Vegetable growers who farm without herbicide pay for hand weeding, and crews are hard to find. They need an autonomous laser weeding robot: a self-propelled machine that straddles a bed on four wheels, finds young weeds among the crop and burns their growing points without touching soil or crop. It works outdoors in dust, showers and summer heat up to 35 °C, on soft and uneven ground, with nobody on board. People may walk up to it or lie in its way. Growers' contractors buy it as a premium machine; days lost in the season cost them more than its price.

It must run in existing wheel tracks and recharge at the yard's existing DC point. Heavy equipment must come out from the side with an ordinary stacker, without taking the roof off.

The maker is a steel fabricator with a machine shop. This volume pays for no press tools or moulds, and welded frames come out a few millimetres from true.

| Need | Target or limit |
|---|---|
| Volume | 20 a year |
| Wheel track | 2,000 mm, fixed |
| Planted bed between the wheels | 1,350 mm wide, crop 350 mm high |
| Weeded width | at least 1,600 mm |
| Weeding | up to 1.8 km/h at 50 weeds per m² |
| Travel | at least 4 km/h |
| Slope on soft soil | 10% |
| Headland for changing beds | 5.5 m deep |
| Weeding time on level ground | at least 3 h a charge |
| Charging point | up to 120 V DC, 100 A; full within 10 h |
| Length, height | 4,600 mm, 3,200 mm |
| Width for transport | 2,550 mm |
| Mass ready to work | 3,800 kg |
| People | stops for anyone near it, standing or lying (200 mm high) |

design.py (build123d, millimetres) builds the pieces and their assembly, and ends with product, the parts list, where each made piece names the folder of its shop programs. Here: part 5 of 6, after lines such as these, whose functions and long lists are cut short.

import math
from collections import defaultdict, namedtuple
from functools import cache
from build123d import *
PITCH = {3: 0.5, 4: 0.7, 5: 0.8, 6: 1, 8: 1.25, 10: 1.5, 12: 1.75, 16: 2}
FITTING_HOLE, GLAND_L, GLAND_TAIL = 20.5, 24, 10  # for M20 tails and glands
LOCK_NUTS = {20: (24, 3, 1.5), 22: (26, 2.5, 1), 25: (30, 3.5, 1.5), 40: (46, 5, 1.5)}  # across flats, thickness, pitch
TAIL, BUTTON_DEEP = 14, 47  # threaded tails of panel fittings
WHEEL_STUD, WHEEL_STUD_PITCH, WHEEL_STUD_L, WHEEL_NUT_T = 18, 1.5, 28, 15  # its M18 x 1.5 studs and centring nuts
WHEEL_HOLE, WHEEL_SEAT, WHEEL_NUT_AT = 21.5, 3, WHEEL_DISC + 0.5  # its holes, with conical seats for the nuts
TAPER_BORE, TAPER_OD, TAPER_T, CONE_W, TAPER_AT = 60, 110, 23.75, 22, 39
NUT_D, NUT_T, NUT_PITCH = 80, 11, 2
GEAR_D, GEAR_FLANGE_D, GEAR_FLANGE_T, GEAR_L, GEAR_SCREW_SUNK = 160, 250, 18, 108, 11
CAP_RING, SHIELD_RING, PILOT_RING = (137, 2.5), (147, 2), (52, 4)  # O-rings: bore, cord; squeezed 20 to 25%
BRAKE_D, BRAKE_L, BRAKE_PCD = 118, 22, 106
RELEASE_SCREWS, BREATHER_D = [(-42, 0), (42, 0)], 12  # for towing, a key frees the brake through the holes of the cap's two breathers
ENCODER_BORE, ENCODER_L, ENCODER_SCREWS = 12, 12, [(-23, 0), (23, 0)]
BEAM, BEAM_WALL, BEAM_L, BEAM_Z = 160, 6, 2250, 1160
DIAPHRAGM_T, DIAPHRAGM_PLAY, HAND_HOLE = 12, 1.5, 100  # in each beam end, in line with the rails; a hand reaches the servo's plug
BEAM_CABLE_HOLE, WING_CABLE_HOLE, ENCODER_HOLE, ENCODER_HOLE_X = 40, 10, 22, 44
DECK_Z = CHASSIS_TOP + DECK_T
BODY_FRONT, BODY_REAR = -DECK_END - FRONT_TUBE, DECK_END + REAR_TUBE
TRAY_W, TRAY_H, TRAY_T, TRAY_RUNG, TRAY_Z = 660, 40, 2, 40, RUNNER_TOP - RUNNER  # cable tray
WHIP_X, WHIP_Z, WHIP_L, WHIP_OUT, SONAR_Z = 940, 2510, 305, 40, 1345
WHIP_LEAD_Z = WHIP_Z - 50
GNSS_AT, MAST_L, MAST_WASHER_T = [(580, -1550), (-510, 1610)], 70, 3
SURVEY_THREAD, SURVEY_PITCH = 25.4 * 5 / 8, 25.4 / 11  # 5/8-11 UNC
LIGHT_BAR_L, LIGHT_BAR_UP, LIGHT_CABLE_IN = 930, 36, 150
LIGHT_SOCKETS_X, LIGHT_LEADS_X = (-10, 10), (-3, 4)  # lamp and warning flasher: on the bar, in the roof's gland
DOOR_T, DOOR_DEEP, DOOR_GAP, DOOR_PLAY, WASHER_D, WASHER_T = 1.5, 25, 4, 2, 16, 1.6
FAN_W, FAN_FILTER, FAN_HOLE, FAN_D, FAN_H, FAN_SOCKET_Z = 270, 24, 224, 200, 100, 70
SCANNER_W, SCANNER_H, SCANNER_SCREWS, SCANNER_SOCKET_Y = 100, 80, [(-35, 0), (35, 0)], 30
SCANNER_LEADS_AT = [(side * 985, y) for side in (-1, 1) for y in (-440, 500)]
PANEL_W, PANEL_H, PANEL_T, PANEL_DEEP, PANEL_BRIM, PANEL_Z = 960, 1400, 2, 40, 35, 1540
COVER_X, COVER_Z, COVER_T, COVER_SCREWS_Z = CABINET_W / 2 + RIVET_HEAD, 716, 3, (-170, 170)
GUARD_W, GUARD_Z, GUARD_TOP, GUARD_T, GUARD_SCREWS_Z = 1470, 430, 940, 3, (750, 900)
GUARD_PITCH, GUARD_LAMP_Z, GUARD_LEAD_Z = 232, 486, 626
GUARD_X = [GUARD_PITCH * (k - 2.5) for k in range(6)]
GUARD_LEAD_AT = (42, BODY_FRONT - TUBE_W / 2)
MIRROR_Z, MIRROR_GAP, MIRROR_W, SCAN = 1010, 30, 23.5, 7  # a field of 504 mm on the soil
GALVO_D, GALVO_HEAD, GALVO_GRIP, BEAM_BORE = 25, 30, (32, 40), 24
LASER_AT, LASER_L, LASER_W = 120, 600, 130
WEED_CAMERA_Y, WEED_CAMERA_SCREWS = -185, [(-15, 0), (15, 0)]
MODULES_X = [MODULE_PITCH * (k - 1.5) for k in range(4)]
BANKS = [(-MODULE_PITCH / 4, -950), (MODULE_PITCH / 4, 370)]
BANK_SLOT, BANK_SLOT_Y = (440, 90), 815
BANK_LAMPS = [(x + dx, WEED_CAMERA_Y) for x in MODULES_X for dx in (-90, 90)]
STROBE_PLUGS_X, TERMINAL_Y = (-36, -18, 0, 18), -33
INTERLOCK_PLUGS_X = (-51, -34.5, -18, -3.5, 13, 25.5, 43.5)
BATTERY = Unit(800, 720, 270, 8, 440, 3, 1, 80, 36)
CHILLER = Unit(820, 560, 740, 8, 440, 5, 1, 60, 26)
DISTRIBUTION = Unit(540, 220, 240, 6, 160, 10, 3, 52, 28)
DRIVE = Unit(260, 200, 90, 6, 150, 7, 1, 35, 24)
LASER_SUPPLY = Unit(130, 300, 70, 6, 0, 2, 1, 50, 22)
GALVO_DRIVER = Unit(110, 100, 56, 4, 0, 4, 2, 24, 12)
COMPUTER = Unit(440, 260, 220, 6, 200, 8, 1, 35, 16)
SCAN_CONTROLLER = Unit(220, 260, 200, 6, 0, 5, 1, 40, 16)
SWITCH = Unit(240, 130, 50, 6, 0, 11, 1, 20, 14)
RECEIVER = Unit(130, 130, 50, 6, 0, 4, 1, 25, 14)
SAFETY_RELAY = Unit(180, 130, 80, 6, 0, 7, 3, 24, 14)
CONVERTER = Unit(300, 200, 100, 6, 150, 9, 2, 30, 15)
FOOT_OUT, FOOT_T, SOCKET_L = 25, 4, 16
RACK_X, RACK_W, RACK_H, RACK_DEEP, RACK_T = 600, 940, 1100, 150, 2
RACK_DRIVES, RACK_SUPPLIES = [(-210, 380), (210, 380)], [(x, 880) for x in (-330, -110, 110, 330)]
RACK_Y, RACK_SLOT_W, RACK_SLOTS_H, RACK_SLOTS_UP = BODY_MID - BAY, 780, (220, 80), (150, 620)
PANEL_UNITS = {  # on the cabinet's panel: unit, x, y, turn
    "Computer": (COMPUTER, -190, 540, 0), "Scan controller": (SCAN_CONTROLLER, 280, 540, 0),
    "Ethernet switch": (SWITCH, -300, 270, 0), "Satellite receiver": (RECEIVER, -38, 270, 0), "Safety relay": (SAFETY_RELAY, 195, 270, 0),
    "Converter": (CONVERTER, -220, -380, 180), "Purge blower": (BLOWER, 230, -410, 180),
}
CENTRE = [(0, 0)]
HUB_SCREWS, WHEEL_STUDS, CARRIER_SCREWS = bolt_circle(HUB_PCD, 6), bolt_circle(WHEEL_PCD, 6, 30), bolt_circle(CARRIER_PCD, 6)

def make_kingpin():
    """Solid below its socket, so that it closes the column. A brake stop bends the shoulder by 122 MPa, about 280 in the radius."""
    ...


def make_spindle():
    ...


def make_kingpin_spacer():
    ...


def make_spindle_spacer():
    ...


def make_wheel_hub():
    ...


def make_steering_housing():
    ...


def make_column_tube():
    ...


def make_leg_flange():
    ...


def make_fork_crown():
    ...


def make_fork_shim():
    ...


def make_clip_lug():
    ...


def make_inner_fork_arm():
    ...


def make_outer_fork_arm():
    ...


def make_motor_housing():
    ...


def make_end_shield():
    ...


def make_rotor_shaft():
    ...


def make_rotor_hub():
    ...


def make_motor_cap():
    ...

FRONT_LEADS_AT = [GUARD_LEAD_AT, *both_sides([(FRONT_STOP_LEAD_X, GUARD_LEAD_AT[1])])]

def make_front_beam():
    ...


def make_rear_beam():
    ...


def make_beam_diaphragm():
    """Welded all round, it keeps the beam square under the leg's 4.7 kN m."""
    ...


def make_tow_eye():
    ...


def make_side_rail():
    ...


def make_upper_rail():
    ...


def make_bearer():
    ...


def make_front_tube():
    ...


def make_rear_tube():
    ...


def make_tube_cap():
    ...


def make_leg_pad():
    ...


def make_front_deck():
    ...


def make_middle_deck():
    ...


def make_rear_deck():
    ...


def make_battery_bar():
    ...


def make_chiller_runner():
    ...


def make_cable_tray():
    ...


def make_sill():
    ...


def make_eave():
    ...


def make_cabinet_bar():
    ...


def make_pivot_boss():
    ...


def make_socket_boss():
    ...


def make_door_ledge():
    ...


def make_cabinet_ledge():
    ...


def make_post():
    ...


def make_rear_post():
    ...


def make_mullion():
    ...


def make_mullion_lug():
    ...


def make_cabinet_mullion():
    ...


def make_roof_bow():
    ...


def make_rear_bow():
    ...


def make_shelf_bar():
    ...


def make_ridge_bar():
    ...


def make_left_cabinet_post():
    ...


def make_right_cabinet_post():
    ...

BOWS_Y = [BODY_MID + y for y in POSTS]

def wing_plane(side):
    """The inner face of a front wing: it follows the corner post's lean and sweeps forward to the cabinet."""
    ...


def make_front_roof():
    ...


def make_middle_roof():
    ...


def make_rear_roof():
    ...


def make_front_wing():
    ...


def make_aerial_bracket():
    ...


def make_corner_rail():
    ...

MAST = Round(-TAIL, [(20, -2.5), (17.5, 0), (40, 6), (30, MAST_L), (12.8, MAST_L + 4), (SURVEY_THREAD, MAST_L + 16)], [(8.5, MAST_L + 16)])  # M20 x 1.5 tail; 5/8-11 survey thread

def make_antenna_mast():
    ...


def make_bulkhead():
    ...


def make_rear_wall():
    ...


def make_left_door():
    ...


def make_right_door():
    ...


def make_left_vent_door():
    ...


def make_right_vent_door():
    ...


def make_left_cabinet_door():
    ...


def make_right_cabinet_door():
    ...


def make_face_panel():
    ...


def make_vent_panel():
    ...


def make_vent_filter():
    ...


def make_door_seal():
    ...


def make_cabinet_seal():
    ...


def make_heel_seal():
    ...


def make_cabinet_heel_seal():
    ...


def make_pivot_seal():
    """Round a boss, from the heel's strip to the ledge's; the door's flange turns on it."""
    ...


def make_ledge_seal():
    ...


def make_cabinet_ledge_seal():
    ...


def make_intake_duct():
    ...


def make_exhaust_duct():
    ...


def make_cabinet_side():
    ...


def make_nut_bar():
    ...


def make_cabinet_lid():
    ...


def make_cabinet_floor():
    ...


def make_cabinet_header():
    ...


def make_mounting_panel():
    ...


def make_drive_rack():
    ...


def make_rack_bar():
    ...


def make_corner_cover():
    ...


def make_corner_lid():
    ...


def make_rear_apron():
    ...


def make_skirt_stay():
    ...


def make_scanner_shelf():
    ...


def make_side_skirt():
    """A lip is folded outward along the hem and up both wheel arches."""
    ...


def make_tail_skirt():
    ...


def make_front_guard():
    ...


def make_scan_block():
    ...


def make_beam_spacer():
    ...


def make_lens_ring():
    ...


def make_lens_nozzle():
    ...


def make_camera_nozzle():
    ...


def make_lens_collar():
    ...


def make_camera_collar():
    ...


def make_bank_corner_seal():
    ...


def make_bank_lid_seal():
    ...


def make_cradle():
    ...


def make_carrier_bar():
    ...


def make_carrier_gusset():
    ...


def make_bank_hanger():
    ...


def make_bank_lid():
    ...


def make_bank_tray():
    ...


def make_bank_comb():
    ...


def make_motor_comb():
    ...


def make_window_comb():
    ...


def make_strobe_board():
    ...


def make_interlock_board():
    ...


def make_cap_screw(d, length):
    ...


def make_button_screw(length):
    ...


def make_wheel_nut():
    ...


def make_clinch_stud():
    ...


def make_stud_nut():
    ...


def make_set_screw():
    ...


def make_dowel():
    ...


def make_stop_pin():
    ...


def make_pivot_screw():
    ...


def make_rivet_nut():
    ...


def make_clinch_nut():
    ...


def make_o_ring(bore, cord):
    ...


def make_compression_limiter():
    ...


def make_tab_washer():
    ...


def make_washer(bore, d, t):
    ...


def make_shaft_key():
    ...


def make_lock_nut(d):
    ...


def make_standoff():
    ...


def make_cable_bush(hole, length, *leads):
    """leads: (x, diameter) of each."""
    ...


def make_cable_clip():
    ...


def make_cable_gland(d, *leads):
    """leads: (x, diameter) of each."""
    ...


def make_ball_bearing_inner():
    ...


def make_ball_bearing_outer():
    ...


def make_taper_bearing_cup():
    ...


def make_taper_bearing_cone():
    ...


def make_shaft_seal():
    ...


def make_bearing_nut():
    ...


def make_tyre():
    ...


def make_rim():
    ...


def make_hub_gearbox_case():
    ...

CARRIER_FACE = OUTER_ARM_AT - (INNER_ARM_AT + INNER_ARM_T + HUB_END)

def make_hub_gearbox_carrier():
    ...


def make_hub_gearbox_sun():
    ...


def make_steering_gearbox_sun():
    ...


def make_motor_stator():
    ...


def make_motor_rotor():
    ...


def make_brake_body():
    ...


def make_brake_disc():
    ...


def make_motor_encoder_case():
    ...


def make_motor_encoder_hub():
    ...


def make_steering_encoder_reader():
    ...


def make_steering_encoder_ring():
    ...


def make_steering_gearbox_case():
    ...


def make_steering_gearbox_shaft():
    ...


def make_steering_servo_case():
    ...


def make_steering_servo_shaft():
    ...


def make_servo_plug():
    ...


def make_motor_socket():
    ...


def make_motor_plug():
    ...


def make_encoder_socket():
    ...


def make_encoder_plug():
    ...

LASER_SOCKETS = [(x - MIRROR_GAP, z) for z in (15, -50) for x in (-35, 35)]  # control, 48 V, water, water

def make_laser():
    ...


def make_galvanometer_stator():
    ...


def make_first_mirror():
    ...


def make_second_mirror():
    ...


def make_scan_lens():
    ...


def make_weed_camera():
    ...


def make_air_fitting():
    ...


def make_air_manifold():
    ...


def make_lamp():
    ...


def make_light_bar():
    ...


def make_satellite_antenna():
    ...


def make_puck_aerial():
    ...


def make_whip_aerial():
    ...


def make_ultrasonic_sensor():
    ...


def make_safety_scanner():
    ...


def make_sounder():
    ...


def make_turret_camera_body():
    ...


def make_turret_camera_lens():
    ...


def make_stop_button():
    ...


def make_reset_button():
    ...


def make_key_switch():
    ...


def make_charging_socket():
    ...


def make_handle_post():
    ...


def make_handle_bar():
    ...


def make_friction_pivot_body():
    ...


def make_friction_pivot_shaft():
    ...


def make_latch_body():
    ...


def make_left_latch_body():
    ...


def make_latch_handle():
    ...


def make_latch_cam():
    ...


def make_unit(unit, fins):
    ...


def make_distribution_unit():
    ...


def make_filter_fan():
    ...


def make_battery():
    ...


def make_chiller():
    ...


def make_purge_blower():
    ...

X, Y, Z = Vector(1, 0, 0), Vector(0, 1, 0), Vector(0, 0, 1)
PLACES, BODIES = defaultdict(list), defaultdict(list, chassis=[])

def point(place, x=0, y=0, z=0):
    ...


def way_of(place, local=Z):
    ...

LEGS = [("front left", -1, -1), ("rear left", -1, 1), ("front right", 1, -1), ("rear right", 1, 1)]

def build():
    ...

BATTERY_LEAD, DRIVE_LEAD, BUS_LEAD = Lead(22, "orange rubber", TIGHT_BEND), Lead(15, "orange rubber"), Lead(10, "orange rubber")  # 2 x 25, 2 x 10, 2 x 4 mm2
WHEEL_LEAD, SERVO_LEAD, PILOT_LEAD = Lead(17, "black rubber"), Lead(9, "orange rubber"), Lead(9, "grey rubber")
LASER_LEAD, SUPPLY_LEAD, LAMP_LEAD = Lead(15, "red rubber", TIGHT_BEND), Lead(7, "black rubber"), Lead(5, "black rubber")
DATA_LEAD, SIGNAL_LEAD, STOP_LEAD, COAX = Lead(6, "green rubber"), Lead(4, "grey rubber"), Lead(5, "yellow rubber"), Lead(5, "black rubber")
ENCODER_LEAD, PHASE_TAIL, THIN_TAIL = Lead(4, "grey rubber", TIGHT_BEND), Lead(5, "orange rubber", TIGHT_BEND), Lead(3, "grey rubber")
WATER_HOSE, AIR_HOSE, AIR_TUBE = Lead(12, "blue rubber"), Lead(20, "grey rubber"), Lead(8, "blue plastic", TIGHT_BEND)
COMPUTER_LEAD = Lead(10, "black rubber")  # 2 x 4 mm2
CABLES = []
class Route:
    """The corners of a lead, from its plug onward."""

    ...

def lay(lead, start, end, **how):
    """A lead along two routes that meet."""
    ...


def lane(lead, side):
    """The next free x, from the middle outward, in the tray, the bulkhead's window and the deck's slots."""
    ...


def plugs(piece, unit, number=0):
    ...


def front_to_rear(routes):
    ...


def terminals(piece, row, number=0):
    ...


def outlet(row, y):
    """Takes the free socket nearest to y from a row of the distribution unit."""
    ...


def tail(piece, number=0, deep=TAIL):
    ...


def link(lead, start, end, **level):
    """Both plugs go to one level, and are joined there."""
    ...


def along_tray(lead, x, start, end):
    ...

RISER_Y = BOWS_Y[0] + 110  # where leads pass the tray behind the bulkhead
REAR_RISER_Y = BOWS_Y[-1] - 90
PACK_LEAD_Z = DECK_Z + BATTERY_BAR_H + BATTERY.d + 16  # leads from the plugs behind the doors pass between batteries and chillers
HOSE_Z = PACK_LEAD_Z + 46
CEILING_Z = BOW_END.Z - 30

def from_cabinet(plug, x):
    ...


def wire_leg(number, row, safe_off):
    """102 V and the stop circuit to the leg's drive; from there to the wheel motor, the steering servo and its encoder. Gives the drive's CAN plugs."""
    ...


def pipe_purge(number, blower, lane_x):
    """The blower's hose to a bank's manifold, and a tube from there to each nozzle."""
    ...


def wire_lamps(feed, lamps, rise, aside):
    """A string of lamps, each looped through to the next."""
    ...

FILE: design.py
def wire_bank(number, hose_lanes, supplies, cameras, scan_bus, supply, scan_supply, purge):
    """Each of the last four is a route from its source, with its lane."""
    bank_x, bank_y = BANKS[number]
    slot_y, board = bank_y + BANK_SLOT_Y, terminals("Strobe board", STROBE_PLUGS_X, number)
    heads = range(len(MODULES_X) * number, len(MODULES_X) * (number + 1))
    water, onward, fed = [], None, None
    for k, head, (feed, feed_x), (port, port_x) in zip(range(4), heads, supplies, cameras):
        module, outer = PLACES["Laser"][head], k in (0, 3)
        control, power, *ports = [Route(point(module, x, LASER_AT + LASER_L + SOCKET_L, z)) for x, z in LASER_SOCKETS]
        into, first, second, out, volts_in, gate, trigger, volts_out = plugs("Galvanometer driver", GALVO_DRIVER, head)
        water += ports
        along_tray(LASER_LEAD, feed_x, feed, power.to(y=slot_y - 26, z=MIRROR_Z + 120 + 18 * outer))
        camera = Route(point(PLACES["Weed camera"][head], z=SOCKET_L))
        along_tray(DATA_LEAD, port_x, port, camera.to(z=MIRROR_Z + 160 + 10 * outer, y=slot_y - 5))
        lay(SIGNAL_LEAD, gate.by(-25 * Y).to(z=MIRROR_Z + 140), control.by(25 * Y).to(z=MIRROR_Z + 140))
        lay(SIGNAL_LEAD, first.by(-50 * Y).by(25 * Z - 50 * Y), Route(point(PLACES["Galvanometer stator"][2 * head], z=GALVO_HEAD)).by(25 * Z))
        galvo = Route(point(PLACES["Galvanometer stator"][2 * head + 1], z=GALVO_HEAD))
        lay(SIGNAL_LEAD, second.by(-60 * Y).to(x=galvo.at.X + 85), galvo.by(-30 * Y).by(85 * X).by(70 * Y).to(z=second.at.Z))
        if onward:
            link(DATA_LEAD, onward, into, y=into.at.Y - 35)
            link(SUPPLY_LEAD, fed, volts_in, y=into.at.Y - 40)
        else:
            along_tray(DATA_LEAD, scan_bus[1], scan_bus[0], into.by(-55 * Y).to(z=MIRROR_Z + 180, y=slot_y - 5))
            along_tray(SUPPLY_LEAD, scan_supply[1], scan_supply[0], volts_in.by(-40 * Y).to(z=MIRROR_Z + 168).slant(y=slot_y + 6, z=MIRROR_Z + 152))
        onward, fed = out, volts_out
    lay(SIGNAL_LEAD, board[1].to(y=trigger.at.Y - 50, z=MIRROR_Z + 135), trigger.by(-50 * Y).to(z=MIRROR_Z + 135))  # from the last driver
    along_tray(SUPPLY_LEAD, supply[1], supply[0], board[0].by(-50 * Y).to(z=MIRROR_Z + 190, y=slot_y - 5))
    pipe_purge(number, *purge)
    lamps = PLACES["Lamp"][len(BANK_LAMPS) * number:][:len(BANK_LAMPS)]
    for plug, string in ((board[2], lamps[3::-1]), (board[3], lamps[4:])):
        wire_lamps(plug.by(-80 * Y).slant(y=bank_y, z=string[0].position.Z + SOCKET_L + 30).to(y=bank_y + WEED_CAMERA_Y + 55), string, 30 * Z, 55 * Y)
    for side, ports in ((-1, water[:4]), (1, water[:3:-1])):  # a chiller cools two lasers in a row
        link(WATER_HOSE, ports[1], ports[2], y=slot_y - 20)
        for k, port, plug, x in zip((0, 1), ports[::3], front_to_rear(plugs("Chiller", CHILLER, 2 * number + (side > 0)))[3 - 3 * number:], hose_lanes[side]):
            lay(WATER_HOSE, port.to(y=slot_y + 30, z=MIRROR_Z + 90 - 20 * k, x=x).to(z=HOSE_Z), plug.by(62 * side * X).to(z=HOSE_Z, x=x))

def wire():
    computer, scanner, switch, receiver, relay, converter, blower = [plugs(piece, unit) for piece, (unit, *_) in PANEL_UNITS.items()]
    board_supply, stop_circuit, coolant, key, contactors, armed, warning = terminals("Interlock board", INTERLOCK_PLUGS_X)
    warnings = [Route(warning.at + 7.6 * k * X) for k in (-1, 0, 1)]
    fans = [Route(point(fan, FAN_D / 2 + SOCKET_L, 0, FAN_SOCKET_Z)) for fan in PLACES["Filter fan"]]
    lookouts = [Route(point(place, 0, SCANNER_SOCKET_Y, SOCKET_L)) for place in PLACES["Safety scanner"]]
    outlets = plugs("Distribution unit", DISTRIBUTION)
    low, middle, high = [outlets[row * DISTRIBUTION.sockets:][:DISTRIBUTION.sockets] for row in range(DISTRIBUTION.rows)]

    # In the cabinet
    for k, load in enumerate((board_supply, scanner.pop(), relay.pop(), blower.pop())):
        link(SUPPLY_LEAD, converter.pop(0), load, z=PANEL_Z - 200 + 12 * k)
    lay(COMPUTER_LEAD, converter.pop().to(z=PANEL_Z - 100), computer.pop(0).to(z=PANEL_Z))
    link(SUPPLY_LEAD, converter.pop(), switch.pop(0), z=PANEL_Z - 140)
    for k, (a, b) in enumerate(((computer.pop(0), switch.pop(0)), (computer.pop(), receiver.pop(0)), (computer.pop(), scanner.pop(0)))):
        link(DATA_LEAD, a, b, z=PANEL_Z + (120, 130, 355)[k])
    link(DATA_LEAD, computer.pop(0), converter.pop(), z=PANEL_Z - 120)
    link(STOP_LEAD, relay.pop(), stop_circuit, z=PANEL_Z + 140)
    link(SIGNAL_LEAD, scanner.pop(), armed, z=PANEL_Z + 160)
    link(DATA_LEAD, computer.pop(), relay.pop(0), z=PANEL_Z + 110)
    link(LAMP_LEAD, warnings.pop(), tail("Sounder", 0, BUTTON_DEEP), z=PANEL_Z - 100)
    link(LAMP_LEAD, converter.pop(0), fans.pop().to(x=-20), z=PANEL_Z - 110)
    turret = tail("Turret camera body").by(120 * Y)
    link(DATA_LEAD, switch.pop(0), turret, z=PANEL_Z + 100)

    can = [wire_leg(number, high if side > 0 else middle, relay.pop(0)) for number, (_, side, _) in enumerate(LEGS)]

    # Lanes, from the middle outward
    packs = [front_to_rear(plugs("Battery", BATTERY, number)) for number in range(4)]
    purge = [(from_cabinet(plug, x), x) for plug, x in zip(blower[::-1], (lane(AIR_HOSE, -1), lane(AIR_HOSE, 1)))]
    hose_lanes = {side: [lane(WATER_HOSE, side) for _ in range(2)][::-1] for side in (-1, 1)}
    for number, side in enumerate((-1, 1)):  # the left rack feeds the front bank, the right one the rear bank
        supplies = []
        for k in range(len(RACK_SUPPLIES)):
            feed, out = [plug.to(z=DECK_Z + RACK_SLOTS_UP[1]) for plug in front_to_rear(plugs("Laser supply", LASER_SUPPLY, 4 * number + k))]
            link(BUS_LEAD, outlet(high if side > 0 else middle, feed.at.Y), feed, x=side * (TRAY_W / 2 + 40 + 14 * k))
            supplies.append((out, lane(LASER_LEAD, side)))
        x = lane(BATTERY_LEAD, side)
        for k in (0, 1):
            pack = packs[2 * k + number][1].by(76 * side * X).to(z=PACK_LEAD_Z, x=x).by(-150 * Y).by(-200 * Y + 24 * k * Z)
            feed = low.pop(1 - side)  # the four rearmost sockets
            lay(BATTERY_LEAD, pack.to(y=BOWS_Y[1] + 60).slant(x=x - 30 * k, y=BOWS_Y[1] - 220, z=feed.at.Z).to(y=feed.at.Y), feed)
        cameras = [(from_cabinet(switch.pop(0), x), x) for x in [lane(DATA_LEAD, side) for _ in MODULES_X][::side]]
        scan_x = lane(DATA_LEAD, side)
        feeds = [(from_cabinet(converter.pop(), x), x) for x in (lane(SUPPLY_LEAD, side), lane(SUPPLY_LEAD, side))]
        wire_bank(number, hose_lanes, supplies[::side], cameras, (from_cabinet(scanner[number], scan_x), scan_x), *feeds, purge[number])

    # CAN from the computer through the drives and the distribution unit to the batteries
    level = DECK_Z + RACK_SLOTS_UP[0] + 55
    lay(DATA_LEAD, from_cabinet(computer.pop(0), hose_lanes[-1][0]).to(x=-RACK_X + RACK_DEEP + 30).slant(y=can[0][0].at.Y, z=level), can[0][0].to(z=level))
    for a, b, side in ((can[0][1], can[1][0], -1), (can[1][1], can[3][1], 0), (can[3][0], can[2][1], 1)):
        link(DATA_LEAD, a, b, z=level + 10, x=side * (RACK_X - 20))
    last = outlet(high, can[2][0].at.Y)
    lay(DATA_LEAD, last, can[2][0].to(z=last.at.Z))
    fronts, rears = [[pack[k].by(math.copysign(35, pack[k].at.X) * X) for pack in packs] for k in (0, 2)]
    lay(DATA_LEAD, outlet(low, BOWS_Y[1]).to(x=TRAY_W / 2), fronts[1].to(z=PACK_LEAD_Z, x=TRAY_W / 2, y=BOWS_Y[1]))
    for a, b in ((rears[1], fronts[3]), (rears[3].to(z=PACK_LEAD_Z), rears[2].to(z=PACK_LEAD_Z)), (fronts[2], rears[0])):
        lay(DATA_LEAD, a, b)

    # The charging socket, and the chillers with their flow switches in a row
    for lead, side, aside in ((BATTERY_LEAD, -1, -6), (PILOT_LEAD, 1, 12)):
        inlet = Route(tail("Charging socket", 0, BUTTON_DEEP).at + aside * X)
        along_tray(lead, lane(lead, side), outlet(low, BOWS_Y[0]), inlet.to(y=REAR_RISER_Y - 30))
    flow = []
    for number, side in enumerate((-1, 1, -1, 1)):
        power, *contacts = front_to_rear(plugs("Chiller", CHILLER, number))[number // 2 * 2:][:3]
        along_tray(BUS_LEAD, lane(BUS_LEAD, side), outlet(middle, BOWS_Y[0]), power.by(55 * side * X).to(z=PACK_LEAD_Z + 24))
        flow.append([contact.by(30 * side * X).to(z=HOSE_Z - 14) for contact in contacts])
    for a, b in ((flow[1][1], flow[0][1]), (flow[0][0], flow[2][0]), (flow[2][1], flow[3][1])):
        lay(SIGNAL_LEAD, a, b)

    # Along the tray to the rear wall, the skirts and the roof
    main_key, laser_key = [Route(tail("Key switch", 0, BUTTON_DEEP).at + 4 * way * X).to(y=REAR_RISER_Y + 20 + 4 * way) for way in (1, -1)]
    along_tray(SIGNAL_LEAD, lane(SIGNAL_LEAD, 1), outlet(high, BOWS_Y[0]), main_key)
    for lead, plug, side, far in (
            (SIGNAL_LEAD, coolant, 1, flow[1][0]),
            (SIGNAL_LEAD, key, -1, laser_key),
            (STOP_LEAD, relay.pop(), 1, tail("Reset button", 0, BUTTON_DEEP).to(y=REAR_RISER_Y + 10)),
            *[(STOP_LEAD, relay.pop(), side, tail("Stop button", k, BUTTON_DEEP).to(y=REAR_RISER_Y)) for k, side in enumerate((1, -1), 2)],
            *[(STOP_LEAD, relay.pop(), side, lookout.to(z=BEAM_Z - 260).slant(x=x, y=y, z=BEAM_Z - 40).to(z=PACK_LEAD_Z))
              for lookout, (x, y), side in zip(lookouts, SCANNER_LEADS_AT, (-1, -1, 1, 1))],
            (SUPPLY_LEAD, converter.pop(), 1, light_bar_lead(1, 0).to(z=CEILING_Z)),
            (LAMP_LEAD, warnings.pop(), -1, light_bar_lead(1, 1).to(z=CEILING_Z)),
            (COAX, receiver.pop(0), -1, mast_lead(1)),
            (COAX, computer.pop(), 1, tail("Puck aerial").to(z=CEILING_Z))):
        x = lane(lead, side)
        along_tray(lead, x, from_cabinet(plug, x), far)

    # Straight from the bulkhead's window, in lanes that the tray's leads leave free there
    drop = WHIP_Z + COVER_T - TAIL - WHIP_LEAD_Z
    whips = [tail("Whip aerial", k).by(-drop * wing.y_dir).by(-110 * wing.z_dir).to(y=RISER_Y) for k, wing in enumerate(map(wing_plane, (1, -1)))]
    sonars = [tail("Ultrasonic sensor", k).to(y=RISER_Y - 50) for k in (0, 1)]
    for lead, plug, x, far in (
            (BUS_LEAD, converter.pop(), -90, outlet(low, BOWS_Y[0]).to(x=-90, z=TRAY_Z - 80, y=RISER_Y)),
            *[(STOP_LEAD, coils, x, outlet(high, BOWS_Y[0]).to(x=x, z=TRAY_Z - 80, y=RISER_Y)) for coils, x in ((relay.pop(), 92), (contactors, 130))],
            *[(LAMP_LEAD, converter.pop(), x, fan.by(-40 * X * math.copysign(1, x)).by(-80 * Y).to(x=1.6 * x, z=TRAY_Z - 60).slant(x=x, y=RISER_Y)) for fan, x in zip(fans, (-118, 118))],
            *[(lead, plug, x, light_bar_lead(0, k).to(z=CEILING_Z).slant(x=x, y=RISER_Y, z=CEILING_Z - 200))
              for k, (lead, plug, x) in enumerate(((SUPPLY_LEAD, converter.pop(), -76), (LAMP_LEAD, warnings.pop(), 30)))],
            (COAX, receiver.pop(), 56, mast_lead(0).by(40 * Y - 40 * X).slant(x=56, y=RISER_Y)),
            (COAX, receiver.pop(), -56, whips[1]),
            (COAX, relay.pop(), 68, whips[0]),
            *[(SIGNAL_LEAD, relay.pop(), x, sonar) for x, sonar in zip((80, -66), sonars)]):
        near = Route(*from_cabinet(plug, x).corners[:-1])
        lay(lead, near, far.to(x=x, z=near.at.Z))
    for number, (x, y) in enumerate(FRONT_LEADS_AT[:0:-1]):  # the front stop buttons, behind the cabinet's posts
        button = tail("Stop button", number, BUTTON_DEEP).by(-85 * way_of(PLACES["Stop button"][number]))
        lay(STOP_LEAD, relay.pop().to(z=PANEL_Z + 12, x=x, y=y).to(z=BEAM_Z - 60), button.to(x=x))
    x, y = GUARD_LEAD_AT
    feed = converter.pop().to(z=PANEL_Z - 15, x=x, y=y).to(z=BEAM_Z - 60).slant(y=BODY_FRONT + SOCKET_L + 30, z=GUARD_TOP + 60).to(z=GUARD_LEAD_Z)
    wire_lamps(feed.to(x=GUARD_X[-1] + 60, z=GUARD_LAMP_Z), PLACES["Lamp"][:-len(GUARD_X) - 1:-1], 30 * Y, 0 * Y)


@cache
def lay_out():
    build()
    wire()


def crossings(face, w, h):
    """(x, y, diameter) of each lead that passes a slot."""
    lay_out()
    for cable in CABLES:
        points = [face.to_local_coords(Vector(*at)) for _, at, _ in cable["through"]]
        for a, b in zip(points, points[1:]):
            if a.Z * b.Z < 0:
                p = a + (b - a) * (a.Z / (a.Z - b.Z))
                if abs(p.X) < w / 2 and abs(p.Y) < h / 2:
                    yield round(p.X, 1), round(p.Y, 1), cable["d"]


def mast_lead(number):
    return Route(point(PLACES["Satellite antenna"][number], z=18)).to(z=CEILING_Z)


def light_bar_lead(number, socket):
    """From the socket of the bar's lamp (0) or flasher (1) in a bow down through the roof's gland."""
    start, end, crest = LIGHT_SOCKETS_X[socket], LIGHT_LEADS_X[socket], LIGHT_BAR_UP + 24
    bow = [(start, 20 + SOCKET_L, LIGHT_BAR_UP), (start, 55, LIGHT_BAR_UP), (end, 100, crest), (end, LIGHT_CABLE_IN, crest)]
    return Route(*[point(PLACES["Light bar"][number], *corner) for corner in bow])


# ---------------------------------------------------------------- the product

WHITE, ORANGE, BLACK, GREY, DARK = "#eef2f4 paint", "#e8441c paint", "#17191c paint", "#8b959e paint", "#33383c paint"
ANODISED = "black anodised aluminium"
TAPER = "taper roller bearing 30212, 60 x 110 x 23.75"
WHEEL = "implement wheel 23 x 8.50-14, lugged 10-ply tyre on a 7 x 14 rim, 6/161/205, 1100 kg"
HUB_GEAR = "planetary hub gearbox 70:1, two stages, turning case with six M18x1.5 wheel studs, 1100 N m peak"
MOTOR = "frameless servo motor 150 x 25, bore 98, 102 V, 9 N m at 3000 rpm, 31 A, Hall sensors"
BRAKE = "slim spring-applied servo brake 16 N m, 24 V, bore 19, 118 x 22, with two release screws"
MOTOR_ENCODER = "hollow-shaft encoder, bore 12, 5 V, 4096 steps"
STEERING_ENCODER = "absolute ring encoder, bore 55, 5 V, 18 bit"
STEERING_GEAR = "planetary gearbox 200:1, three stages, 35 mm keyed shaft, 800 N m peak"
SERVO = "servo motor 750 W, 102 V, 2.39 N m at 3000 rpm, 80 flange, with brake and encoder"
GALVO = "galvanometer motor with angle sensor and mirror, 14 mm beam"
TURRET = "outdoor turret camera, PoE 48 V 5 W"
HANDLE = "tubular pull handle, 184 centres"
LATCH = "quarter-turn lever latch, right or left hand, M22 barrel, with adjustable screwed cam"
PIVOT = "concealed friction torque hinge 8 N m, 18 barrel, 7 hexagon shaft"  # holds against the lean and a wind of 7 m/s; a hand needs 18 N


def made(folder, material, finish, **more):
    return {"folder": folder, "material": material, "finish": finish, **more}


def bought(name, material, finish, grams, threads=()):
    return {"bought": name, "material": material, "finish": finish, "grams": grams, **({"threads": threads} if threads else {})}


def o_ring(bore, cord):
    return {"bought": f"ORING {bore}x{cord}"}


def female(d, spots, start, end, pitch=None):
    return [{"male": False, "d": d, "pitch": pitch or PITCH[d], "from": [x, y, start], "to": [x, y, end]} for x, y in spots]


def male(d, pitch, start, end, spots=CENTRE):
    return [{"male": True, "d": d, "pitch": pitch, "from": [x, y, start], "to": [x, y, end]} for x, y in spots]


def copies(piece, shape):
    return [place * shape for place in PLACES[piece]]


if __name__ == "__main__":
    lay_out()
    assembly = Compound(children=[
        *copies("Front beam", make_front_beam()),  # Front beam
        *copies("Rear beam", make_rear_beam()),  # Rear beam
        *copies("Beam diaphragm", make_beam_diaphragm()),  # Beam diaphragm
        *copies("Tow eye", make_tow_eye()),  # Tow eye
        *copies("Upper rail", make_upper_rail()),  # Upper rail
        *copies("Bearer", make_bearer()),  # Bearer
        *copies("Side rail", make_side_rail()),  # Side rail
        *copies("Leg pad", make_leg_pad()),  # Leg pad
        *copies("Leg flange", make_leg_flange()),  # Leg flange
        *copies("Column tube", make_column_tube()),  # Column tube
        *copies("Steering housing", make_steering_housing()),  # Steering housing
        *copies("Front tube", make_front_tube()),  # Front tube
        *copies("Rear tube", make_rear_tube()),  # Rear tube
        *copies("Tube cap", make_tube_cap()),  # Tube cap
        *copies("Rear apron", make_rear_apron()),  # Rear apron
        *copies("Front deck", make_front_deck()),  # Front deck
        *copies("Middle deck", make_middle_deck()),  # Middle deck
        *copies("Rear deck", make_rear_deck()),  # Rear deck
        *copies("Battery bar", make_battery_bar()),  # Battery bar
        *copies("Drive rack", make_drive_rack()),  # Drive rack
        *copies("Rack bar", make_rack_bar()),  # Rack bar
        *copies("Sill", make_sill()),  # Sill
        *copies("Eave", make_eave()),  # Eave
        *copies("Post", make_post()),  # Post
        *copies("Rear post", make_rear_post()),  # Rear post
        *copies("Mullion", make_mullion()),  # Mullion
        *copies("Mullion lug", make_mullion_lug()),  # Mullion lug
        *copies("Door ledge", make_door_ledge()),  # Door ledge
        *copies("Shelf bar", make_shelf_bar()),  # Shelf bar
        *copies("Cable tray", make_cable_tray()),  # Cable tray
        *copies("Chiller runner", make_chiller_runner()),  # Chiller runner
        *copies("Roof bow", make_roof_bow()),  # Roof bow
        *copies("Rear bow", make_rear_bow()),  # Rear bow
        *copies("Ridge bar", make_ridge_bar()),  # Ridge bar
        *copies("Left cabinet post", make_left_cabinet_post()),  # Left cabinet post
        *copies("Right cabinet post", make_right_cabinet_post()),  # Right cabinet post
        *copies("Aerial bracket", make_aerial_bracket()),  # Aerial bracket
        *copies("Corner rail", make_corner_rail()),  # Corner rail
        *copies("Bulkhead", make_bulkhead()),  # Bulkhead
        *copies("Cabinet bar", make_cabinet_bar()),  # Cabinet bar
        *copies("Nut bar", make_nut_bar()),  # Nut bar
        *copies("Pivot boss", make_pivot_boss()),  # Pivot boss
        *copies("Socket boss", make_socket_boss()),  # Socket boss
        *copies("Cabinet mullion", make_cabinet_mullion()),  # Cabinet mullion
        *copies("Cabinet ledge", make_cabinet_ledge()),  # Cabinet ledge
        *copies("Front wing", make_front_wing()),  # Front wing
        *copies("Front roof", make_front_roof()),  # Front roof
        *copies("Middle roof", make_middle_roof()),  # Middle roof
        *copies("Rear roof", make_rear_roof()),  # Rear roof
        *copies("Rear wall", make_rear_wall()),  # Rear wall
        *copies("Left door", make_left_door()),  # Left door
        *copies("Right door", make_right_door()),  # Right door
        *copies("Left vent door", make_left_vent_door()),  # Left vent door
        *copies("Right vent door", make_right_vent_door()),  # Right vent door
        *copies("Left cabinet door", make_left_cabinet_door()),  # Left cabinet door
        *copies("Right cabinet door", make_right_cabinet_door()),  # Right cabinet door
        *copies("Cabinet side", make_cabinet_side()),  # Cabinet side
        *copies("Cabinet lid", make_cabinet_lid()),  # Cabinet lid
        *copies("Cabinet floor", make_cabinet_floor()),  # Cabinet floor
        *copies("Cabinet header", make_cabinet_header()),  # Cabinet header
        *copies("Vent panel", make_vent_panel()),  # Vent panel
        *copies("Vent filter", make_vent_filter()),  # Vent filter
        *copies("Door seal", make_door_seal()),  # Door seal
        *copies("Cabinet seal", make_cabinet_seal()),  # Cabinet seal
        *copies("Heel seal", make_heel_seal()),  # Heel seal
        *copies("Cabinet heel seal", make_cabinet_heel_seal()),  # Cabinet heel seal
        *copies("Pivot seal", make_pivot_seal()),  # Pivot seal
        *copies("Ledge seal", make_ledge_seal()),  # Ledge seal
        *copies("Cabinet ledge seal", make_cabinet_ledge_seal()),  # Cabinet ledge seal
        *copies("Intake duct", make_intake_duct()),  # Intake duct
        *copies("Exhaust duct", make_exhaust_duct()),  # Exhaust duct
        *copies("Face panel", make_face_panel()),  # Face panel
        *copies("Mounting panel", make_mounting_panel()),  # Mounting panel
        *copies("Corner cover", make_corner_cover()),  # Corner cover
        *copies("Corner lid", make_corner_lid()),  # Corner lid
        *copies("Side skirt", make_side_skirt()),  # Side skirt
        *copies("Tail skirt", make_tail_skirt()),  # Tail skirt
        *copies("Skirt stay", make_skirt_stay()),  # Skirt stay
        *copies("Scanner shelf", make_scanner_shelf()),  # Scanner shelf
        *copies("Bank comb", make_bank_comb()),  # Bank comb
        *copies("Motor comb", make_motor_comb()),  # Motor comb
        *copies("Window comb", make_window_comb()),  # Window comb
        *copies("Front guard", make_front_guard()),  # Front guard
        *copies("Bank hanger", make_bank_hanger()),  # Bank hanger
        *copies("Carrier bar", make_carrier_bar()),  # Carrier bar
        *copies("Carrier gusset", make_carrier_gusset()),  # Carrier gusset
        *copies("Bank lid", make_bank_lid()),  # Bank lid
        *copies("Bank tray", make_bank_tray()),  # Bank tray
        *copies("Bank corner seal", make_bank_corner_seal()),  # Bank corner seal
        *copies("Bank lid seal", make_bank_lid_seal()),  # Bank lid seal
        *copies("Lens collar", make_lens_collar()),  # Lens collar
        *copies("Camera collar", make_camera_collar()),  # Camera collar
        *copies("Fork crown", make_fork_crown()),  # Fork crown
        *copies("Inner fork arm", make_inner_fork_arm()),  # Inner fork arm
        *copies("Outer fork arm", make_outer_fork_arm()),  # Outer fork arm
        *copies("Fork shim", make_fork_shim()),  # Fork shim
        *copies("Clip lug", make_clip_lug()),  # Clip lug
        *copies("Kingpin", make_kingpin()),  # Kingpin
        *copies("Spindle", make_spindle()),  # Spindle
        *copies("Kingpin spacer", make_kingpin_spacer()),  # Kingpin spacer
        *copies("Spindle spacer", make_spindle_spacer()),  # Spindle spacer
        *copies("Rotor shaft", make_rotor_shaft()),  # Rotor shaft
        *copies("Wheel hub", make_wheel_hub()),  # Wheel hub
        *copies("End shield", make_end_shield()),  # End shield
        *copies("Rotor hub", make_rotor_hub()),  # Rotor hub
        *copies("Motor housing", make_motor_housing()),  # Motor housing
        *copies("Cradle", make_cradle()),  # Cradle
        *copies("Scan block", make_scan_block()),  # Scan block
        *copies("Beam spacer", make_beam_spacer()),  # Beam spacer
        *copies("Lens ring", make_lens_ring()),  # Lens ring
        *copies("Lens nozzle", make_lens_nozzle()),  # Lens nozzle
        *copies("Camera nozzle", make_camera_nozzle()),  # Camera nozzle
        *copies("Antenna mast", make_antenna_mast()),  # Antenna mast
        *copies("Motor cap", make_motor_cap()),  # Motor cap
        *copies("Strobe board", make_strobe_board()),  # Strobe board
        *copies("Interlock board", make_interlock_board()),  # Interlock board
        *copies("Cap screw M3x6", make_cap_screw(3, 6)),  # Cap screw M3x6
        *copies("Cap screw M4x12", make_cap_screw(4, 12)),  # Cap screw M4x12
        *copies("Cap screw M4x16", make_cap_screw(4, 16)),  # Cap screw M4x16
        *copies("Cap screw M4x25", make_cap_screw(4, 25)),  # Cap screw M4x25
        *copies("Cap screw M5x16", make_cap_screw(5, 16)),  # Cap screw M5x16
        *copies("Cap screw M5x25", make_cap_screw(5, 25)),  # Cap screw M5x25
        *copies("Cap screw M6x12", make_cap_screw(6, 12)),  # Cap screw M6x12
        *copies("Cap screw M6x20", make_cap_screw(6, 20)),  # Cap screw M6x20
        *copies("Cap screw M6x30", make_cap_screw(6, 30)),  # Cap screw M6x30
        *copies("Cap screw M8x12", make_cap_screw(8, 12)),  # Cap screw M8x12
        *copies("Cap screw M8x25", make_cap_screw(8, 25)),  # Cap screw M8x25
        *copies("Cap screw M8x30", make_cap_screw(8, 30)),  # Cap screw M8x30
        *copies("Cap screw M10x20", make_cap_screw(10, 20)),  # Cap screw M10x20
        *copies("Cap screw M10x30", make_cap_screw(10, 30)),  # Cap screw M10x30
        *copies("Cap screw M12x25", make_cap_screw(12, 25)),  # Cap screw M12x25
        *copies("Cap screw M12x30", make_cap_screw(12, 30)),  # Cap screw M12x30
        *copies("Cap screw M16x35", make_cap_screw(16, 35)),  # Cap screw M16x35
        *copies("Button screw M6x12", make_button_screw(12)),  # Button screw M6x12
        *copies("Button screw M6x16", make_button_screw(16)),  # Button screw M6x16
        *copies("Button screw M6x20", make_button_screw(20)),  # Button screw M6x20
        *copies("Button screw M6x30", make_button_screw(30)),  # Button screw M6x30
        *copies("Wheel nut", make_wheel_nut()),  # Wheel nut
        *copies("Set screw", make_set_screw()),  # Set screw
        *copies("Dowel", make_dowel()),  # Dowel
        *copies("Pivot washer", make_washer(8.4, WASHER_D, WASHER_T)),  # Pivot washer
        *copies("Mast washer", make_washer(21, 37, MAST_WASHER_T)),  # Mast washer
        *copies("Standoff", make_standoff()),  # Standoff
        *copies("Ball bearing inner", make_ball_bearing_inner()),  # Ball bearing inner
        *copies("Ball bearing outer", make_ball_bearing_outer()),  # Ball bearing outer
        *copies("Pivot screw", make_pivot_screw()),  # Pivot screw
        *copies("Rivet nut", make_rivet_nut()),  # Rivet nut
        *copies("Clinch nut", make_clinch_nut()),  # Clinch nut
        *copies("Clinch stud", make_clinch_stud()),  # Clinch stud
        *copies("Stud nut", make_stud_nut()),  # Stud nut
        *copies("Cap ring", make_o_ring(*CAP_RING)),  # Cap ring
        *copies("Shield ring", make_o_ring(*SHIELD_RING)),  # Shield ring
        *copies("Pilot ring", make_o_ring(*PILOT_RING)),  # Pilot ring
        *copies("Compression limiter", make_compression_limiter()),  # Compression limiter
        *copies("Stop pin", make_stop_pin()),  # Stop pin
        *copies("Shaft key", make_shaft_key()),  # Shaft key
        *copies("Lock nut M20", make_lock_nut(20)),  # Lock nut M20
        *copies("Lock nut M22", make_lock_nut(22)),  # Lock nut M22
        *copies("Lock nut M25", make_lock_nut(25)),  # Lock nut M25
        *copies("Lock nut M40", make_lock_nut(40)),  # Lock nut M40
        *copies("Beam bush", make_cable_bush(BEAM_CABLE_HOLE, 12, (0, SERVO_LEAD.d))),  # Beam bush
        *copies("Encoder bush", make_cable_bush(ENCODER_HOLE, 8, (0, ENCODER_LEAD.d))),  # Encoder bush
        *copies("Wing bush", make_cable_bush(WING_CABLE_HOLE, 5, (0, COAX.d))),  # Wing bush
        *copies("Beam plug", make_cable_bush(HAND_HOLE, DIAPHRAGM_T)),  # Beam plug
        *copies("Breather plug", make_cable_bush(BREATHER_D, 5)),  # Breather plug
        *copies("Cable clip", make_cable_clip()),  # Cable clip
        *copies("Cable gland", make_cable_gland(20, *zip(LIGHT_LEADS_X, (SUPPLY_LEAD.d, LAMP_LEAD.d)))),  # Cable gland
        *copies("Taper bearing cup", make_taper_bearing_cup()),  # Taper bearing cup
        *copies("Taper bearing cone", make_taper_bearing_cone()),  # Taper bearing cone
        *copies("Shaft seal", make_shaft_seal()),  # Shaft seal
        *copies("Bearing nut", make_bearing_nut()),  # Bearing nut
        *copies("Tab washer", make_tab_washer()),  # Tab washer
        *copies("Tyre", make_tyre()),  # Tyre
        *copies("Rim", make_rim()),  # Rim
        *copies("Hub gearbox case", make_hub_gearbox_case()),  # Hub gearbox case
        *copies("Hub gearbox carrier", make_hub_gearbox_carrier()),  # Hub gearbox carrier
        *copies("Hub gearbox sun", make_hub_gearbox_sun()),  # Hub gearbox sun
        *copies("Motor stator", make_motor_stator()),  # Motor stator
        *copies("Motor rotor", make_motor_rotor()),  # Motor rotor
        *copies("Brake body", make_brake_body()),  # Brake body
        *copies("Brake disc", make_brake_disc()),  # Brake disc
        *copies("Motor encoder case", make_motor_encoder_case()),  # Motor encoder case
        *copies("Motor encoder hub", make_motor_encoder_hub()),  # Motor encoder hub
        *copies("Steering encoder reader", make_steering_encoder_reader()),  # Steering encoder reader
        *copies("Steering encoder ring", make_steering_encoder_ring()),  # Steering encoder ring
        *copies("Steering gearbox case", make_steering_gearbox_case()),  # Steering gearbox case
        *copies("Steering gearbox shaft", make_steering_gearbox_shaft()),  # Steering gearbox shaft
        *copies("Steering gearbox sun", make_steering_gearbox_sun()),  # Steering gearbox sun
        *copies("Steering servo case", make_steering_servo_case()),  # Steering servo case
        *copies("Steering servo shaft", make_steering_servo_shaft()),  # Steering servo shaft
        *copies("Servo plug", make_servo_plug()),  # Servo plug
        *copies("Motor socket", make_motor_socket()),  # Motor socket
        *copies("Motor plug", make_motor_plug()),  # Motor plug
        *copies("Encoder socket", make_encoder_socket()),  # Encoder socket
        *copies("Encoder plug", make_encoder_plug()),  # Encoder plug
        *copies("Laser", make_laser()),  # Laser
        *copies("Galvanometer stator", make_galvanometer_stator()),  # Galvanometer stator
        *copies("First mirror", make_first_mirror()),  # First mirror
        *copies("Second mirror", make_second_mirror()),  # Second mirror
        *copies("Scan lens", make_scan_lens()),  # Scan lens
        *copies("Weed camera", make_weed_camera()),  # Weed camera
        *copies("Air fitting", make_air_fitting()),  # Air fitting
        *copies("Air manifold", make_air_manifold()),  # Air manifold
        *copies("Lamp", make_lamp()),  # Lamp
        *copies("Light bar", make_light_bar()),  # Light bar
        *copies("Satellite antenna", make_satellite_antenna()),  # Satellite antenna
        *copies("Puck aerial", make_puck_aerial()),  # Puck aerial
        *copies("Whip aerial", make_whip_aerial()),  # Whip aerial
        *copies("Ultrasonic sensor", make_ultrasonic_sensor()),  # Ultrasonic sensor
        *copies("Safety scanner", make_safety_scanner()),  # Safety scanner
        *copies("Sounder", make_sounder()),  # Sounder
        *copies("Turret camera body", make_turret_camera_body()),  # Turret camera body
        *copies("Turret camera lens", make_turret_camera_lens()),  # Turret camera lens
        *copies("Stop button", make_stop_button()),  # Stop button
        *copies("Reset button", make_reset_button()),  # Reset button
        *copies("Key switch", make_key_switch()),  # Key switch
        *copies("Charging socket", make_charging_socket()),  # Charging socket
        *copies("Handle post", make_handle_post()),  # Handle post
        *copies("Handle bar", make_handle_bar()),  # Handle bar
        *copies("Friction pivot body", make_friction_pivot_body()),  # Friction pivot body
        *copies("Friction pivot shaft", make_friction_pivot_shaft()),  # Friction pivot shaft
        *copies("Latch body", make_latch_body()),  # Latch body
        *copies("Left latch body", make_left_latch_body()),  # Left latch body
        *copies("Latch handle", make_latch_handle()),  # Latch handle
        *copies("Latch cam", make_latch_cam()),  # Latch cam
        *copies("Battery", make_battery()),  # Battery
        *copies("Chiller", make_chiller()),  # Chiller
        *copies("Purge blower", make_purge_blower()),  # Purge blower
        *copies("Filter fan", make_filter_fan()),  # Filter fan
        *copies("Distribution unit", make_distribution_unit()),  # Distribution unit
        *copies("Servo drive", make_unit(DRIVE, 10)),  # Servo drive
        *copies("Laser supply", make_unit(LASER_SUPPLY, 5)),  # Laser supply
        *copies("Galvanometer driver", make_unit(GALVO_DRIVER, 5)),  # Galvanometer driver
        *copies("Computer", make_unit(COMPUTER, 16)),  # Computer
        *copies("Scan controller", make_unit(SCAN_CONTROLLER, 8)),  # Scan controller
        *copies("Ethernet switch", make_unit(SWITCH, 8)),  # Ethernet switch
        *copies("Satellite receiver", make_unit(RECEIVER, 0)),  # Satellite receiver
        *copies("Safety relay", make_unit(SAFETY_RELAY, 0)),  # Safety relay
        *copies("Converter", make_unit(CONVERTER, 12)),  # Converter
    ])

    def aim(shot):
        """Each head turns to a weed of its own."""
        return {f"head {k} {mirror}": round(SCAN * wave(k + 2 * shot), 1) for k in range(1, 9) for mirror, wave in (("along", math.sin), ("across", math.cos))}

    def steer(front, rear):
        return {f"{label} steering": rear if end > 0 else front for label, _, end in LEGS}

    product = {
        "name": "Self-propelled laser weeding robot",
        "yearly": 20,
        "pieces": {
            "Front beam": made("front_beam", "structural steel S355", WHITE),
            "Rear beam": made("rear_beam", "structural steel S355", WHITE),
            "Beam diaphragm": made("beam_diaphragm", "structural steel S355", WHITE),
            "Tow eye": made("tow_eye", "structural steel S355", WHITE),
            "Upper rail": made("upper_rail", "structural steel S355", WHITE),
            "Bearer": made("bearer", "structural steel S355", WHITE),
            "Side rail": made("side_rail", "structural steel S355", ORANGE),
            "Leg pad": made("leg_pad", "structural steel S355", BLACK),
            "Leg flange": made("leg_flange", "structural steel S355", BLACK),
            "Column tube": made("column_tube", "structural steel S355", BLACK),
            "Steering housing": made("steering_housing", "structural steel S355", BLACK),
            "Front tube": made("front_tube", "mild steel S235", WHITE),
            "Rear tube": made("rear_tube", "mild steel S235", WHITE),
            "Tube cap": made("tube_cap", "mild steel S235", WHITE),
            "Rear apron": made("rear_apron", "mild steel S235", WHITE),
            "Front deck": made("front_deck", "mild steel S235", WHITE),
            "Middle deck": made("middle_deck", "mild steel S235", WHITE),
            "Rear deck": made("rear_deck", "mild steel S235", WHITE),
            "Battery bar": made("battery_bar", "mild steel S235", WHITE),
            "Drive rack": made("drive_rack", "mild steel S235", WHITE),
            "Rack bar": made("rack_bar", "mild steel S235", WHITE),
            "Sill": made("sill", "mild steel S235", WHITE),
            "Eave": made("eave", "mild steel S235", WHITE),
            "Post": made("post", "mild steel S235", WHITE),
            "Rear post": made("rear_post", "mild steel S235", WHITE),
            "Mullion": made("mullion", "mild steel S235", WHITE),
            "Mullion lug": made("mullion_lug", "mild steel S235", WHITE),
            "Door ledge": made("door_ledge", "mild steel S235", WHITE),
            "Shelf bar": made("shelf_bar", "mild steel S235", WHITE),
            "Cable tray": made("cable_tray", "mild steel S235", WHITE),

            "Chiller runner": made("chiller_runner", "mild steel S235", WHITE),
            "Roof bow": made("roof_bow", "mild steel S235", WHITE),
            "Rear bow": made("rear_bow", "mild steel S235", WHITE),
            "Ridge bar": made("ridge_bar", "mild steel S235", WHITE),
            "Left cabinet post": made("left_cabinet_post", "mild steel S235", WHITE),
            "Right cabinet post": made("right_cabinet_post", "mild steel S235", WHITE),
            "Aerial bracket": made("aerial_bracket", "mild steel S235", WHITE),
            "Corner rail": made("corner_rail", "mild steel S235", GREY),
            "Bulkhead": made("bulkhead", "mild steel S235", WHITE),
            "Cabinet bar": made("cabinet_bar", "mild steel S235", WHITE),
            "Nut bar": made("nut_bar", "mild steel S235", WHITE),
            "Pivot boss": made("pivot_boss", "mild steel S235", WHITE),
            "Socket boss": made("socket_boss", "structural steel S355", WHITE),
            "Cabinet mullion": made("cabinet_mullion", "mild steel S235", WHITE),
            "Cabinet ledge": made("cabinet_ledge", "mild steel S235", WHITE),
            "Front wing": made("front_wing", "steel DC01", WHITE),
            "Front roof": made("front_roof", "steel DC01", WHITE),
            "Middle roof": made("middle_roof", "steel DC01", WHITE),
            "Rear roof": made("rear_roof", "steel DC01", WHITE),
            "Rear wall": made("rear_wall", "steel DC01", WHITE),
            "Left door": made("left_door", "steel DC01", WHITE),
            "Right door": made("right_door", "steel DC01", WHITE),
            "Left vent door": made("left_vent_door", "steel DC01", WHITE),
            "Right vent door": made("right_vent_door", "steel DC01", WHITE),
            "Left cabinet door": made("left_cabinet_door", "steel DC01", WHITE),
            "Right cabinet door": made("right_cabinet_door", "steel DC01", WHITE),
            "Cabinet side": made("cabinet_side", "steel DC01", WHITE),
            "Cabinet lid": made("cabinet_lid", "steel DC01", WHITE),
            "Cabinet floor": made("cabinet_floor", "steel DC01", WHITE),
            "Cabinet header": made("cabinet_header", "steel DC01", WHITE),
            "Vent panel": made("vent_panel", "steel DC01", "#a9bbd0 paint"),
            "Vent filter": made("vent_filter", "foam", "grey foam"),
            "Door seal": made("door_seal", "foam", "grey foam"),
            "Cabinet seal": made("cabinet_seal", "foam", "grey foam"),
            "Heel seal": made("heel_seal", "foam", "grey foam"),
            "Cabinet heel seal": made("cabinet_heel_seal", "foam", "grey foam"),
            "Pivot seal": made("pivot_seal", "foam", "grey foam"),
            "Ledge seal": made("ledge_seal", "foam", "grey foam"),
            "Cabinet ledge seal": made("cabinet_ledge_seal", "foam", "grey foam"),
            "Intake duct": made("intake_duct", "aluminium 5052-H32", "aluminium"),
            "Exhaust duct": made("exhaust_duct", "aluminium 5052-H32", "aluminium"),
            "Face panel": made("face_panel", "acrylic", "#1c2026 plastic"),
            "Mounting panel": made("mounting_panel", "mild steel S235", WHITE),
            "Corner cover": made("corner_cover", "mild steel S235", ORANGE),
            "Corner lid": made("corner_lid", "mild steel S235", ORANGE),
            "Side skirt": made("side_skirt", "aluminium 5052-H32", DARK),
            "Tail skirt": made("tail_skirt", "aluminium 5052-H32", DARK),
            "Skirt stay": made("skirt_stay", "mild steel S235", BLACK),
            "Scanner shelf": made("scanner_shelf", "mild steel S235", BLACK),
            "Bank comb": made("bank_comb", "rubber EPDM", "black rubber"),
            "Motor comb": made("motor_comb", "rubber EPDM", "black rubber"),
            "Window comb": made("window_comb", "rubber EPDM", "black rubber"),
            "Front guard": made("front_guard", "mild steel S235", BLACK),
            "Bank hanger": made("bank_hanger", "mild steel S235", BLACK),
            "Carrier bar": made("carrier_bar", "mild steel S235", BLACK),
            "Carrier gusset": made("carrier_gusset", "mild steel S235", BLACK),
            "Bank lid": made("bank_lid", "aluminium 5052-H32", BLACK),
            "Bank tray": made("bank_tray", "aluminium 5052-H32", BLACK),
            "Bank corner seal": made("bank_corner_seal", "foam", "grey foam"),
            "Bank lid seal": made("bank_lid_seal", "foam", "grey foam"),
            "Lens collar": made("lens_collar", "foam", "grey foam"),
            "Camera collar": made("camera_collar", "foam", "grey foam"),
            "Fork crown": made("fork_crown", "structural steel S355", GREY),
            "Inner fork arm": made("inner_fork_arm", "structural steel S355", GREY),
            "Outer fork arm": made("outer_fork_arm", "structural steel S355", GREY),
            "Fork shim": made("fork_shim", "stainless steel 304", "stainless steel"),
            "Clip lug": made("clip_lug", "structural steel S355", GREY),
            "Kingpin": made("kingpin", "alloy steel 42CrMo4", "steel"),
            "Spindle": made("spindle", "alloy steel 42CrMo4", "steel"),
            "Kingpin spacer": made("kingpin_spacer", "steel C45", "steel"),
            "Spindle spacer": made("spindle_spacer", "steel C45", "steel"),
            "Rotor shaft": made("rotor_shaft", "alloy steel 42CrMo4", "steel"),
            "Wheel hub": made("wheel_hub", "steel C45", BLACK),
            "End shield": made("end_shield", "steel C45", BLACK),
            "Rotor hub": made("rotor_hub", "steel C45", "steel"),
            "Motor housing": made("motor_housing", "aluminium 6061-T6", ANODISED),
            "Cradle": made("cradle", "aluminium 6061-T6", ANODISED),
            "Scan block": made("scan_block", "aluminium 6061-T6", ANODISED),
            "Beam spacer": made("beam_spacer", "aluminium 6061-T6", ANODISED),
            "Lens ring": made("lens_ring", "aluminium 6061-T6", ANODISED),
            "Lens nozzle": made("lens_nozzle", "aluminium 6061-T6", ANODISED),
            "Camera nozzle": made("camera_nozzle", "aluminium 6061-T6", ANODISED),
            "Antenna mast": made("antenna_mast", "aluminium 6061-T6", WHITE, threads=male(20, 1.5, MAST.outside[0][1], -TAIL) + male(SURVEY_THREAD, SURVEY_PITCH, MAST.outside[4][1], MAST.outside[5][1])),
            "Motor cap": made("motor_cap", "PA12", "black plastic"),
            "Strobe board": made("strobe_board", "FR4", "green"),
            "Interlock board": made("interlock_board", "FR4", "green"),
            "Cap screw M3x6": {"bought": "ISO4762 M3x6"},
            "Cap screw M4x12": {"bought": "ISO4762 M4x12"},
            "Cap screw M4x16": {"bought": "ISO4762 M4x16"},
            "Cap screw M4x25": {"bought": "ISO4762 M4x25"},
            "Cap screw M5x16": {"bought": "ISO4762 M5x16"},
            "Cap screw M5x25": {"bought": "ISO4762 M5x25"},
            "Cap screw M6x12": {"bought": "ISO4762 M6x12"},
            "Cap screw M6x20": {"bought": "ISO4762 M6x20"},
            "Cap screw M6x30": {"bought": "ISO4762 M6x30"},
            "Cap screw M8x12": {"bought": "ISO4762 M8x12"},
            "Cap screw M8x25": {"bought": "ISO4762 M8x25"},
            "Cap screw M8x30": {"bought": "ISO4762 M8x30"},
            "Cap screw M10x20": {"bought": "ISO4762 M10x20"},
            "Cap screw M10x30": {"bought": "ISO4762 M10x30"},
            "Cap screw M12x25": {"bought": "ISO4762 M12x25"},
            "Cap screw M12x30": {"bought": "ISO4762 M12x30"},
            "Cap screw M16x35": {"bought": "ISO4762 M16x35"},
            "Button screw M6x12": {"bought": "ISO7380 M6x12"},
            "Button screw M6x16": {"bought": "ISO7380 M6x16"},
            "Button screw M6x20": {"bought": "ISO7380 M6x20"},
            "Button screw M6x30": {"bought": "ISO7380 M6x30"},
            "Wheel nut": bought("centring wheel nut M18x1.5, 24 across flats, class 10", "steel C45", "zinc steel", 40, female(WHEEL_STUD, CENTRE, -WHEEL_SEAT, WHEEL_NUT_T, WHEEL_STUD_PITCH)),
            "Set screw": {"bought": "ISO4026 M6x12"},
            "Dowel": {"bought": "ISO2338 12x30"},
            "Pivot washer": {"bought": "NYLON M8"},
            "Mast washer": {"bought": "ISO7089 M20"},
            "Standoff": {"bought": "STANDOFF M3x10"},
            "Ball bearing inner": {"bought": "BEARING 6204"},
            "Ball bearing outer": {"bought": "BEARING 6204"},
            "Pivot screw": bought("shoulder screw 8 x 10, M6, ISO 7379, 12.9", "alloy steel 12.9", "blackened steel", 11, male(6, 1, -2.6, -11)),
            "Rivet nut": bought("blind rivet nut M6, reduced head, sheet 0.5-3, steel", "zinc steel", "zinc steel", 3.4, female(6, CENTRE, -7.4, -13.9)),
            "Clinch nut": {"bought": "CLINCH M6"},
            "Clinch stud": {"bought": "STUD M5x12"},
            "Stud nut": {"bought": "ISO7040 M5"},
            "Cap ring": o_ring(*CAP_RING),
            "Shield ring": o_ring(*SHIELD_RING),
            "Pilot ring": o_ring(*PILOT_RING),
            "Compression limiter": bought("headed compression limiter M5, sleeve 7 x 6", "brass C360", "brass", 1.3),
            "Stop pin": bought("hardened dowel pin 16 h6 x 40, steel", "bearing steel 100Cr6", "ground steel", 62),
            "Shaft key": bought("parallel key DIN6885 A 6 x 6 x 20, steel C45", "steel C45", "steel", 5),
            "Lock nut M20": bought("hex lock nut M20x1.5", "brass C360", "nickel", 5, female(20, CENTRE, 0, *LOCK_NUTS[20][1:])),
            "Lock nut M22": bought("hex lock nut M22x1", "brass C360", "nickel", 4, female(22, CENTRE, 0, *LOCK_NUTS[22][1:])),
            "Lock nut M25": bought("hex lock nut M25x1.5", "brass C360", "nickel", 8, female(25, CENTRE, 0, *LOCK_NUTS[25][1:])),
            "Lock nut M40": bought("hex lock nut M40x1.5", "brass C360", "nickel", 25, female(40, CENTRE, 0, *LOCK_NUTS[40][1:])),
            "Beam bush": bought("split rubber cable grommet for a 40 mm hole", "rubber EPDM", "black rubber", 18),
            "Encoder bush": bought(f"split rubber cable grommet for a {ENCODER_HOLE} mm hole", "rubber EPDM", "black rubber", 4),
            "Wing bush": bought("rubber cable grommet for a 10 mm hole", "rubber EPDM", "black rubber", 0.7),
            "Beam plug": bought("rubber blanking grommet for a 100 mm hole", "rubber EPDM", "black rubber", 120),
            "Breather plug": bought("push-in rubber vent plug with membrane, IP67, for a 12 mm hole", "rubber EPDM", "black rubber", 1),
            "Cable clip": bought("rubber-lined P-clip, cable clamp 17 x 15, DIN 3016", "stainless steel 304", "stainless steel", 12),
            "Cable gland": bought("cable gland M20x1.5 with two-hole insert, IP68", "brass C360", "nickel", 35, male(20, 1.5, 0, -GLAND_TAIL)),
            "Taper bearing cup": bought(TAPER, "bearing steel 100Cr6", "ground steel", 290),
            "Taper bearing cone": bought(TAPER, "bearing steel 100Cr6", "ground steel", 590),
            "Shaft seal": bought("rotary shaft seal 90 x 110 x 12, type A, nbr", "rubber NBR", "black rubber", 83),
            "Bearing nut": bought("slotted bearing nut KM12, M60x2", "steel C45", "blackened steel", 170, female(TAPER_BORE, CENTRE, 0, NUT_T, NUT_PITCH)),
            "Tab washer": bought("locking tab washer MB12, DIN 5406", "steel DC01", "steel", 25),
            "Tyre": bought(WHEEL, "rubber NR", "black rubber", 14000),
            "Rim": bought(WHEEL, "mild steel S235", WHITE, 11000),
            "Hub gearbox case": bought(HUB_GEAR, "steel C45", WHITE, 14900, male(WHEEL_STUD, WHEEL_STUD_PITCH, GEAR_FLANGE_T, GEAR_FLANGE_T + WHEEL_STUD_L, WHEEL_STUDS)),
            "Hub gearbox carrier": bought(HUB_GEAR, "alloy steel 42CrMo4", "blackened steel", 3700, female(10, CARRIER_SCREWS, CARRIER_FACE, CARRIER_FACE - 20)),
            "Hub gearbox sun": bought(HUB_GEAR, "alloy steel 42CrMo4", "steel", 270),
            "Motor stator": bought(MOTOR, "electrical steel M270-35A", "copper", 1900),
            "Motor rotor": bought(MOTOR, "steel C45", "nickel", 480),
            "Brake body": bought(BRAKE, "mild steel S235", "zinc steel", 1300, female(3, ENCODER_SCREWS, BRAKE_L, BRAKE_L - 6)),
            "Brake disc": bought(BRAKE, "steel C45", "blackened steel", 220),
            "Motor encoder case": bought(MOTOR_ENCODER, "PBT-GF30", "black plastic", 25),
            "Motor encoder hub": bought(MOTOR_ENCODER, "aluminium 6061-T6", "aluminium", 8),
            "Steering encoder reader": bought(STEERING_ENCODER, "aluminium 6061-T6", "blue paint", 130),
            "Steering encoder ring": bought(STEERING_ENCODER, "stainless steel 420", "steel", 160),
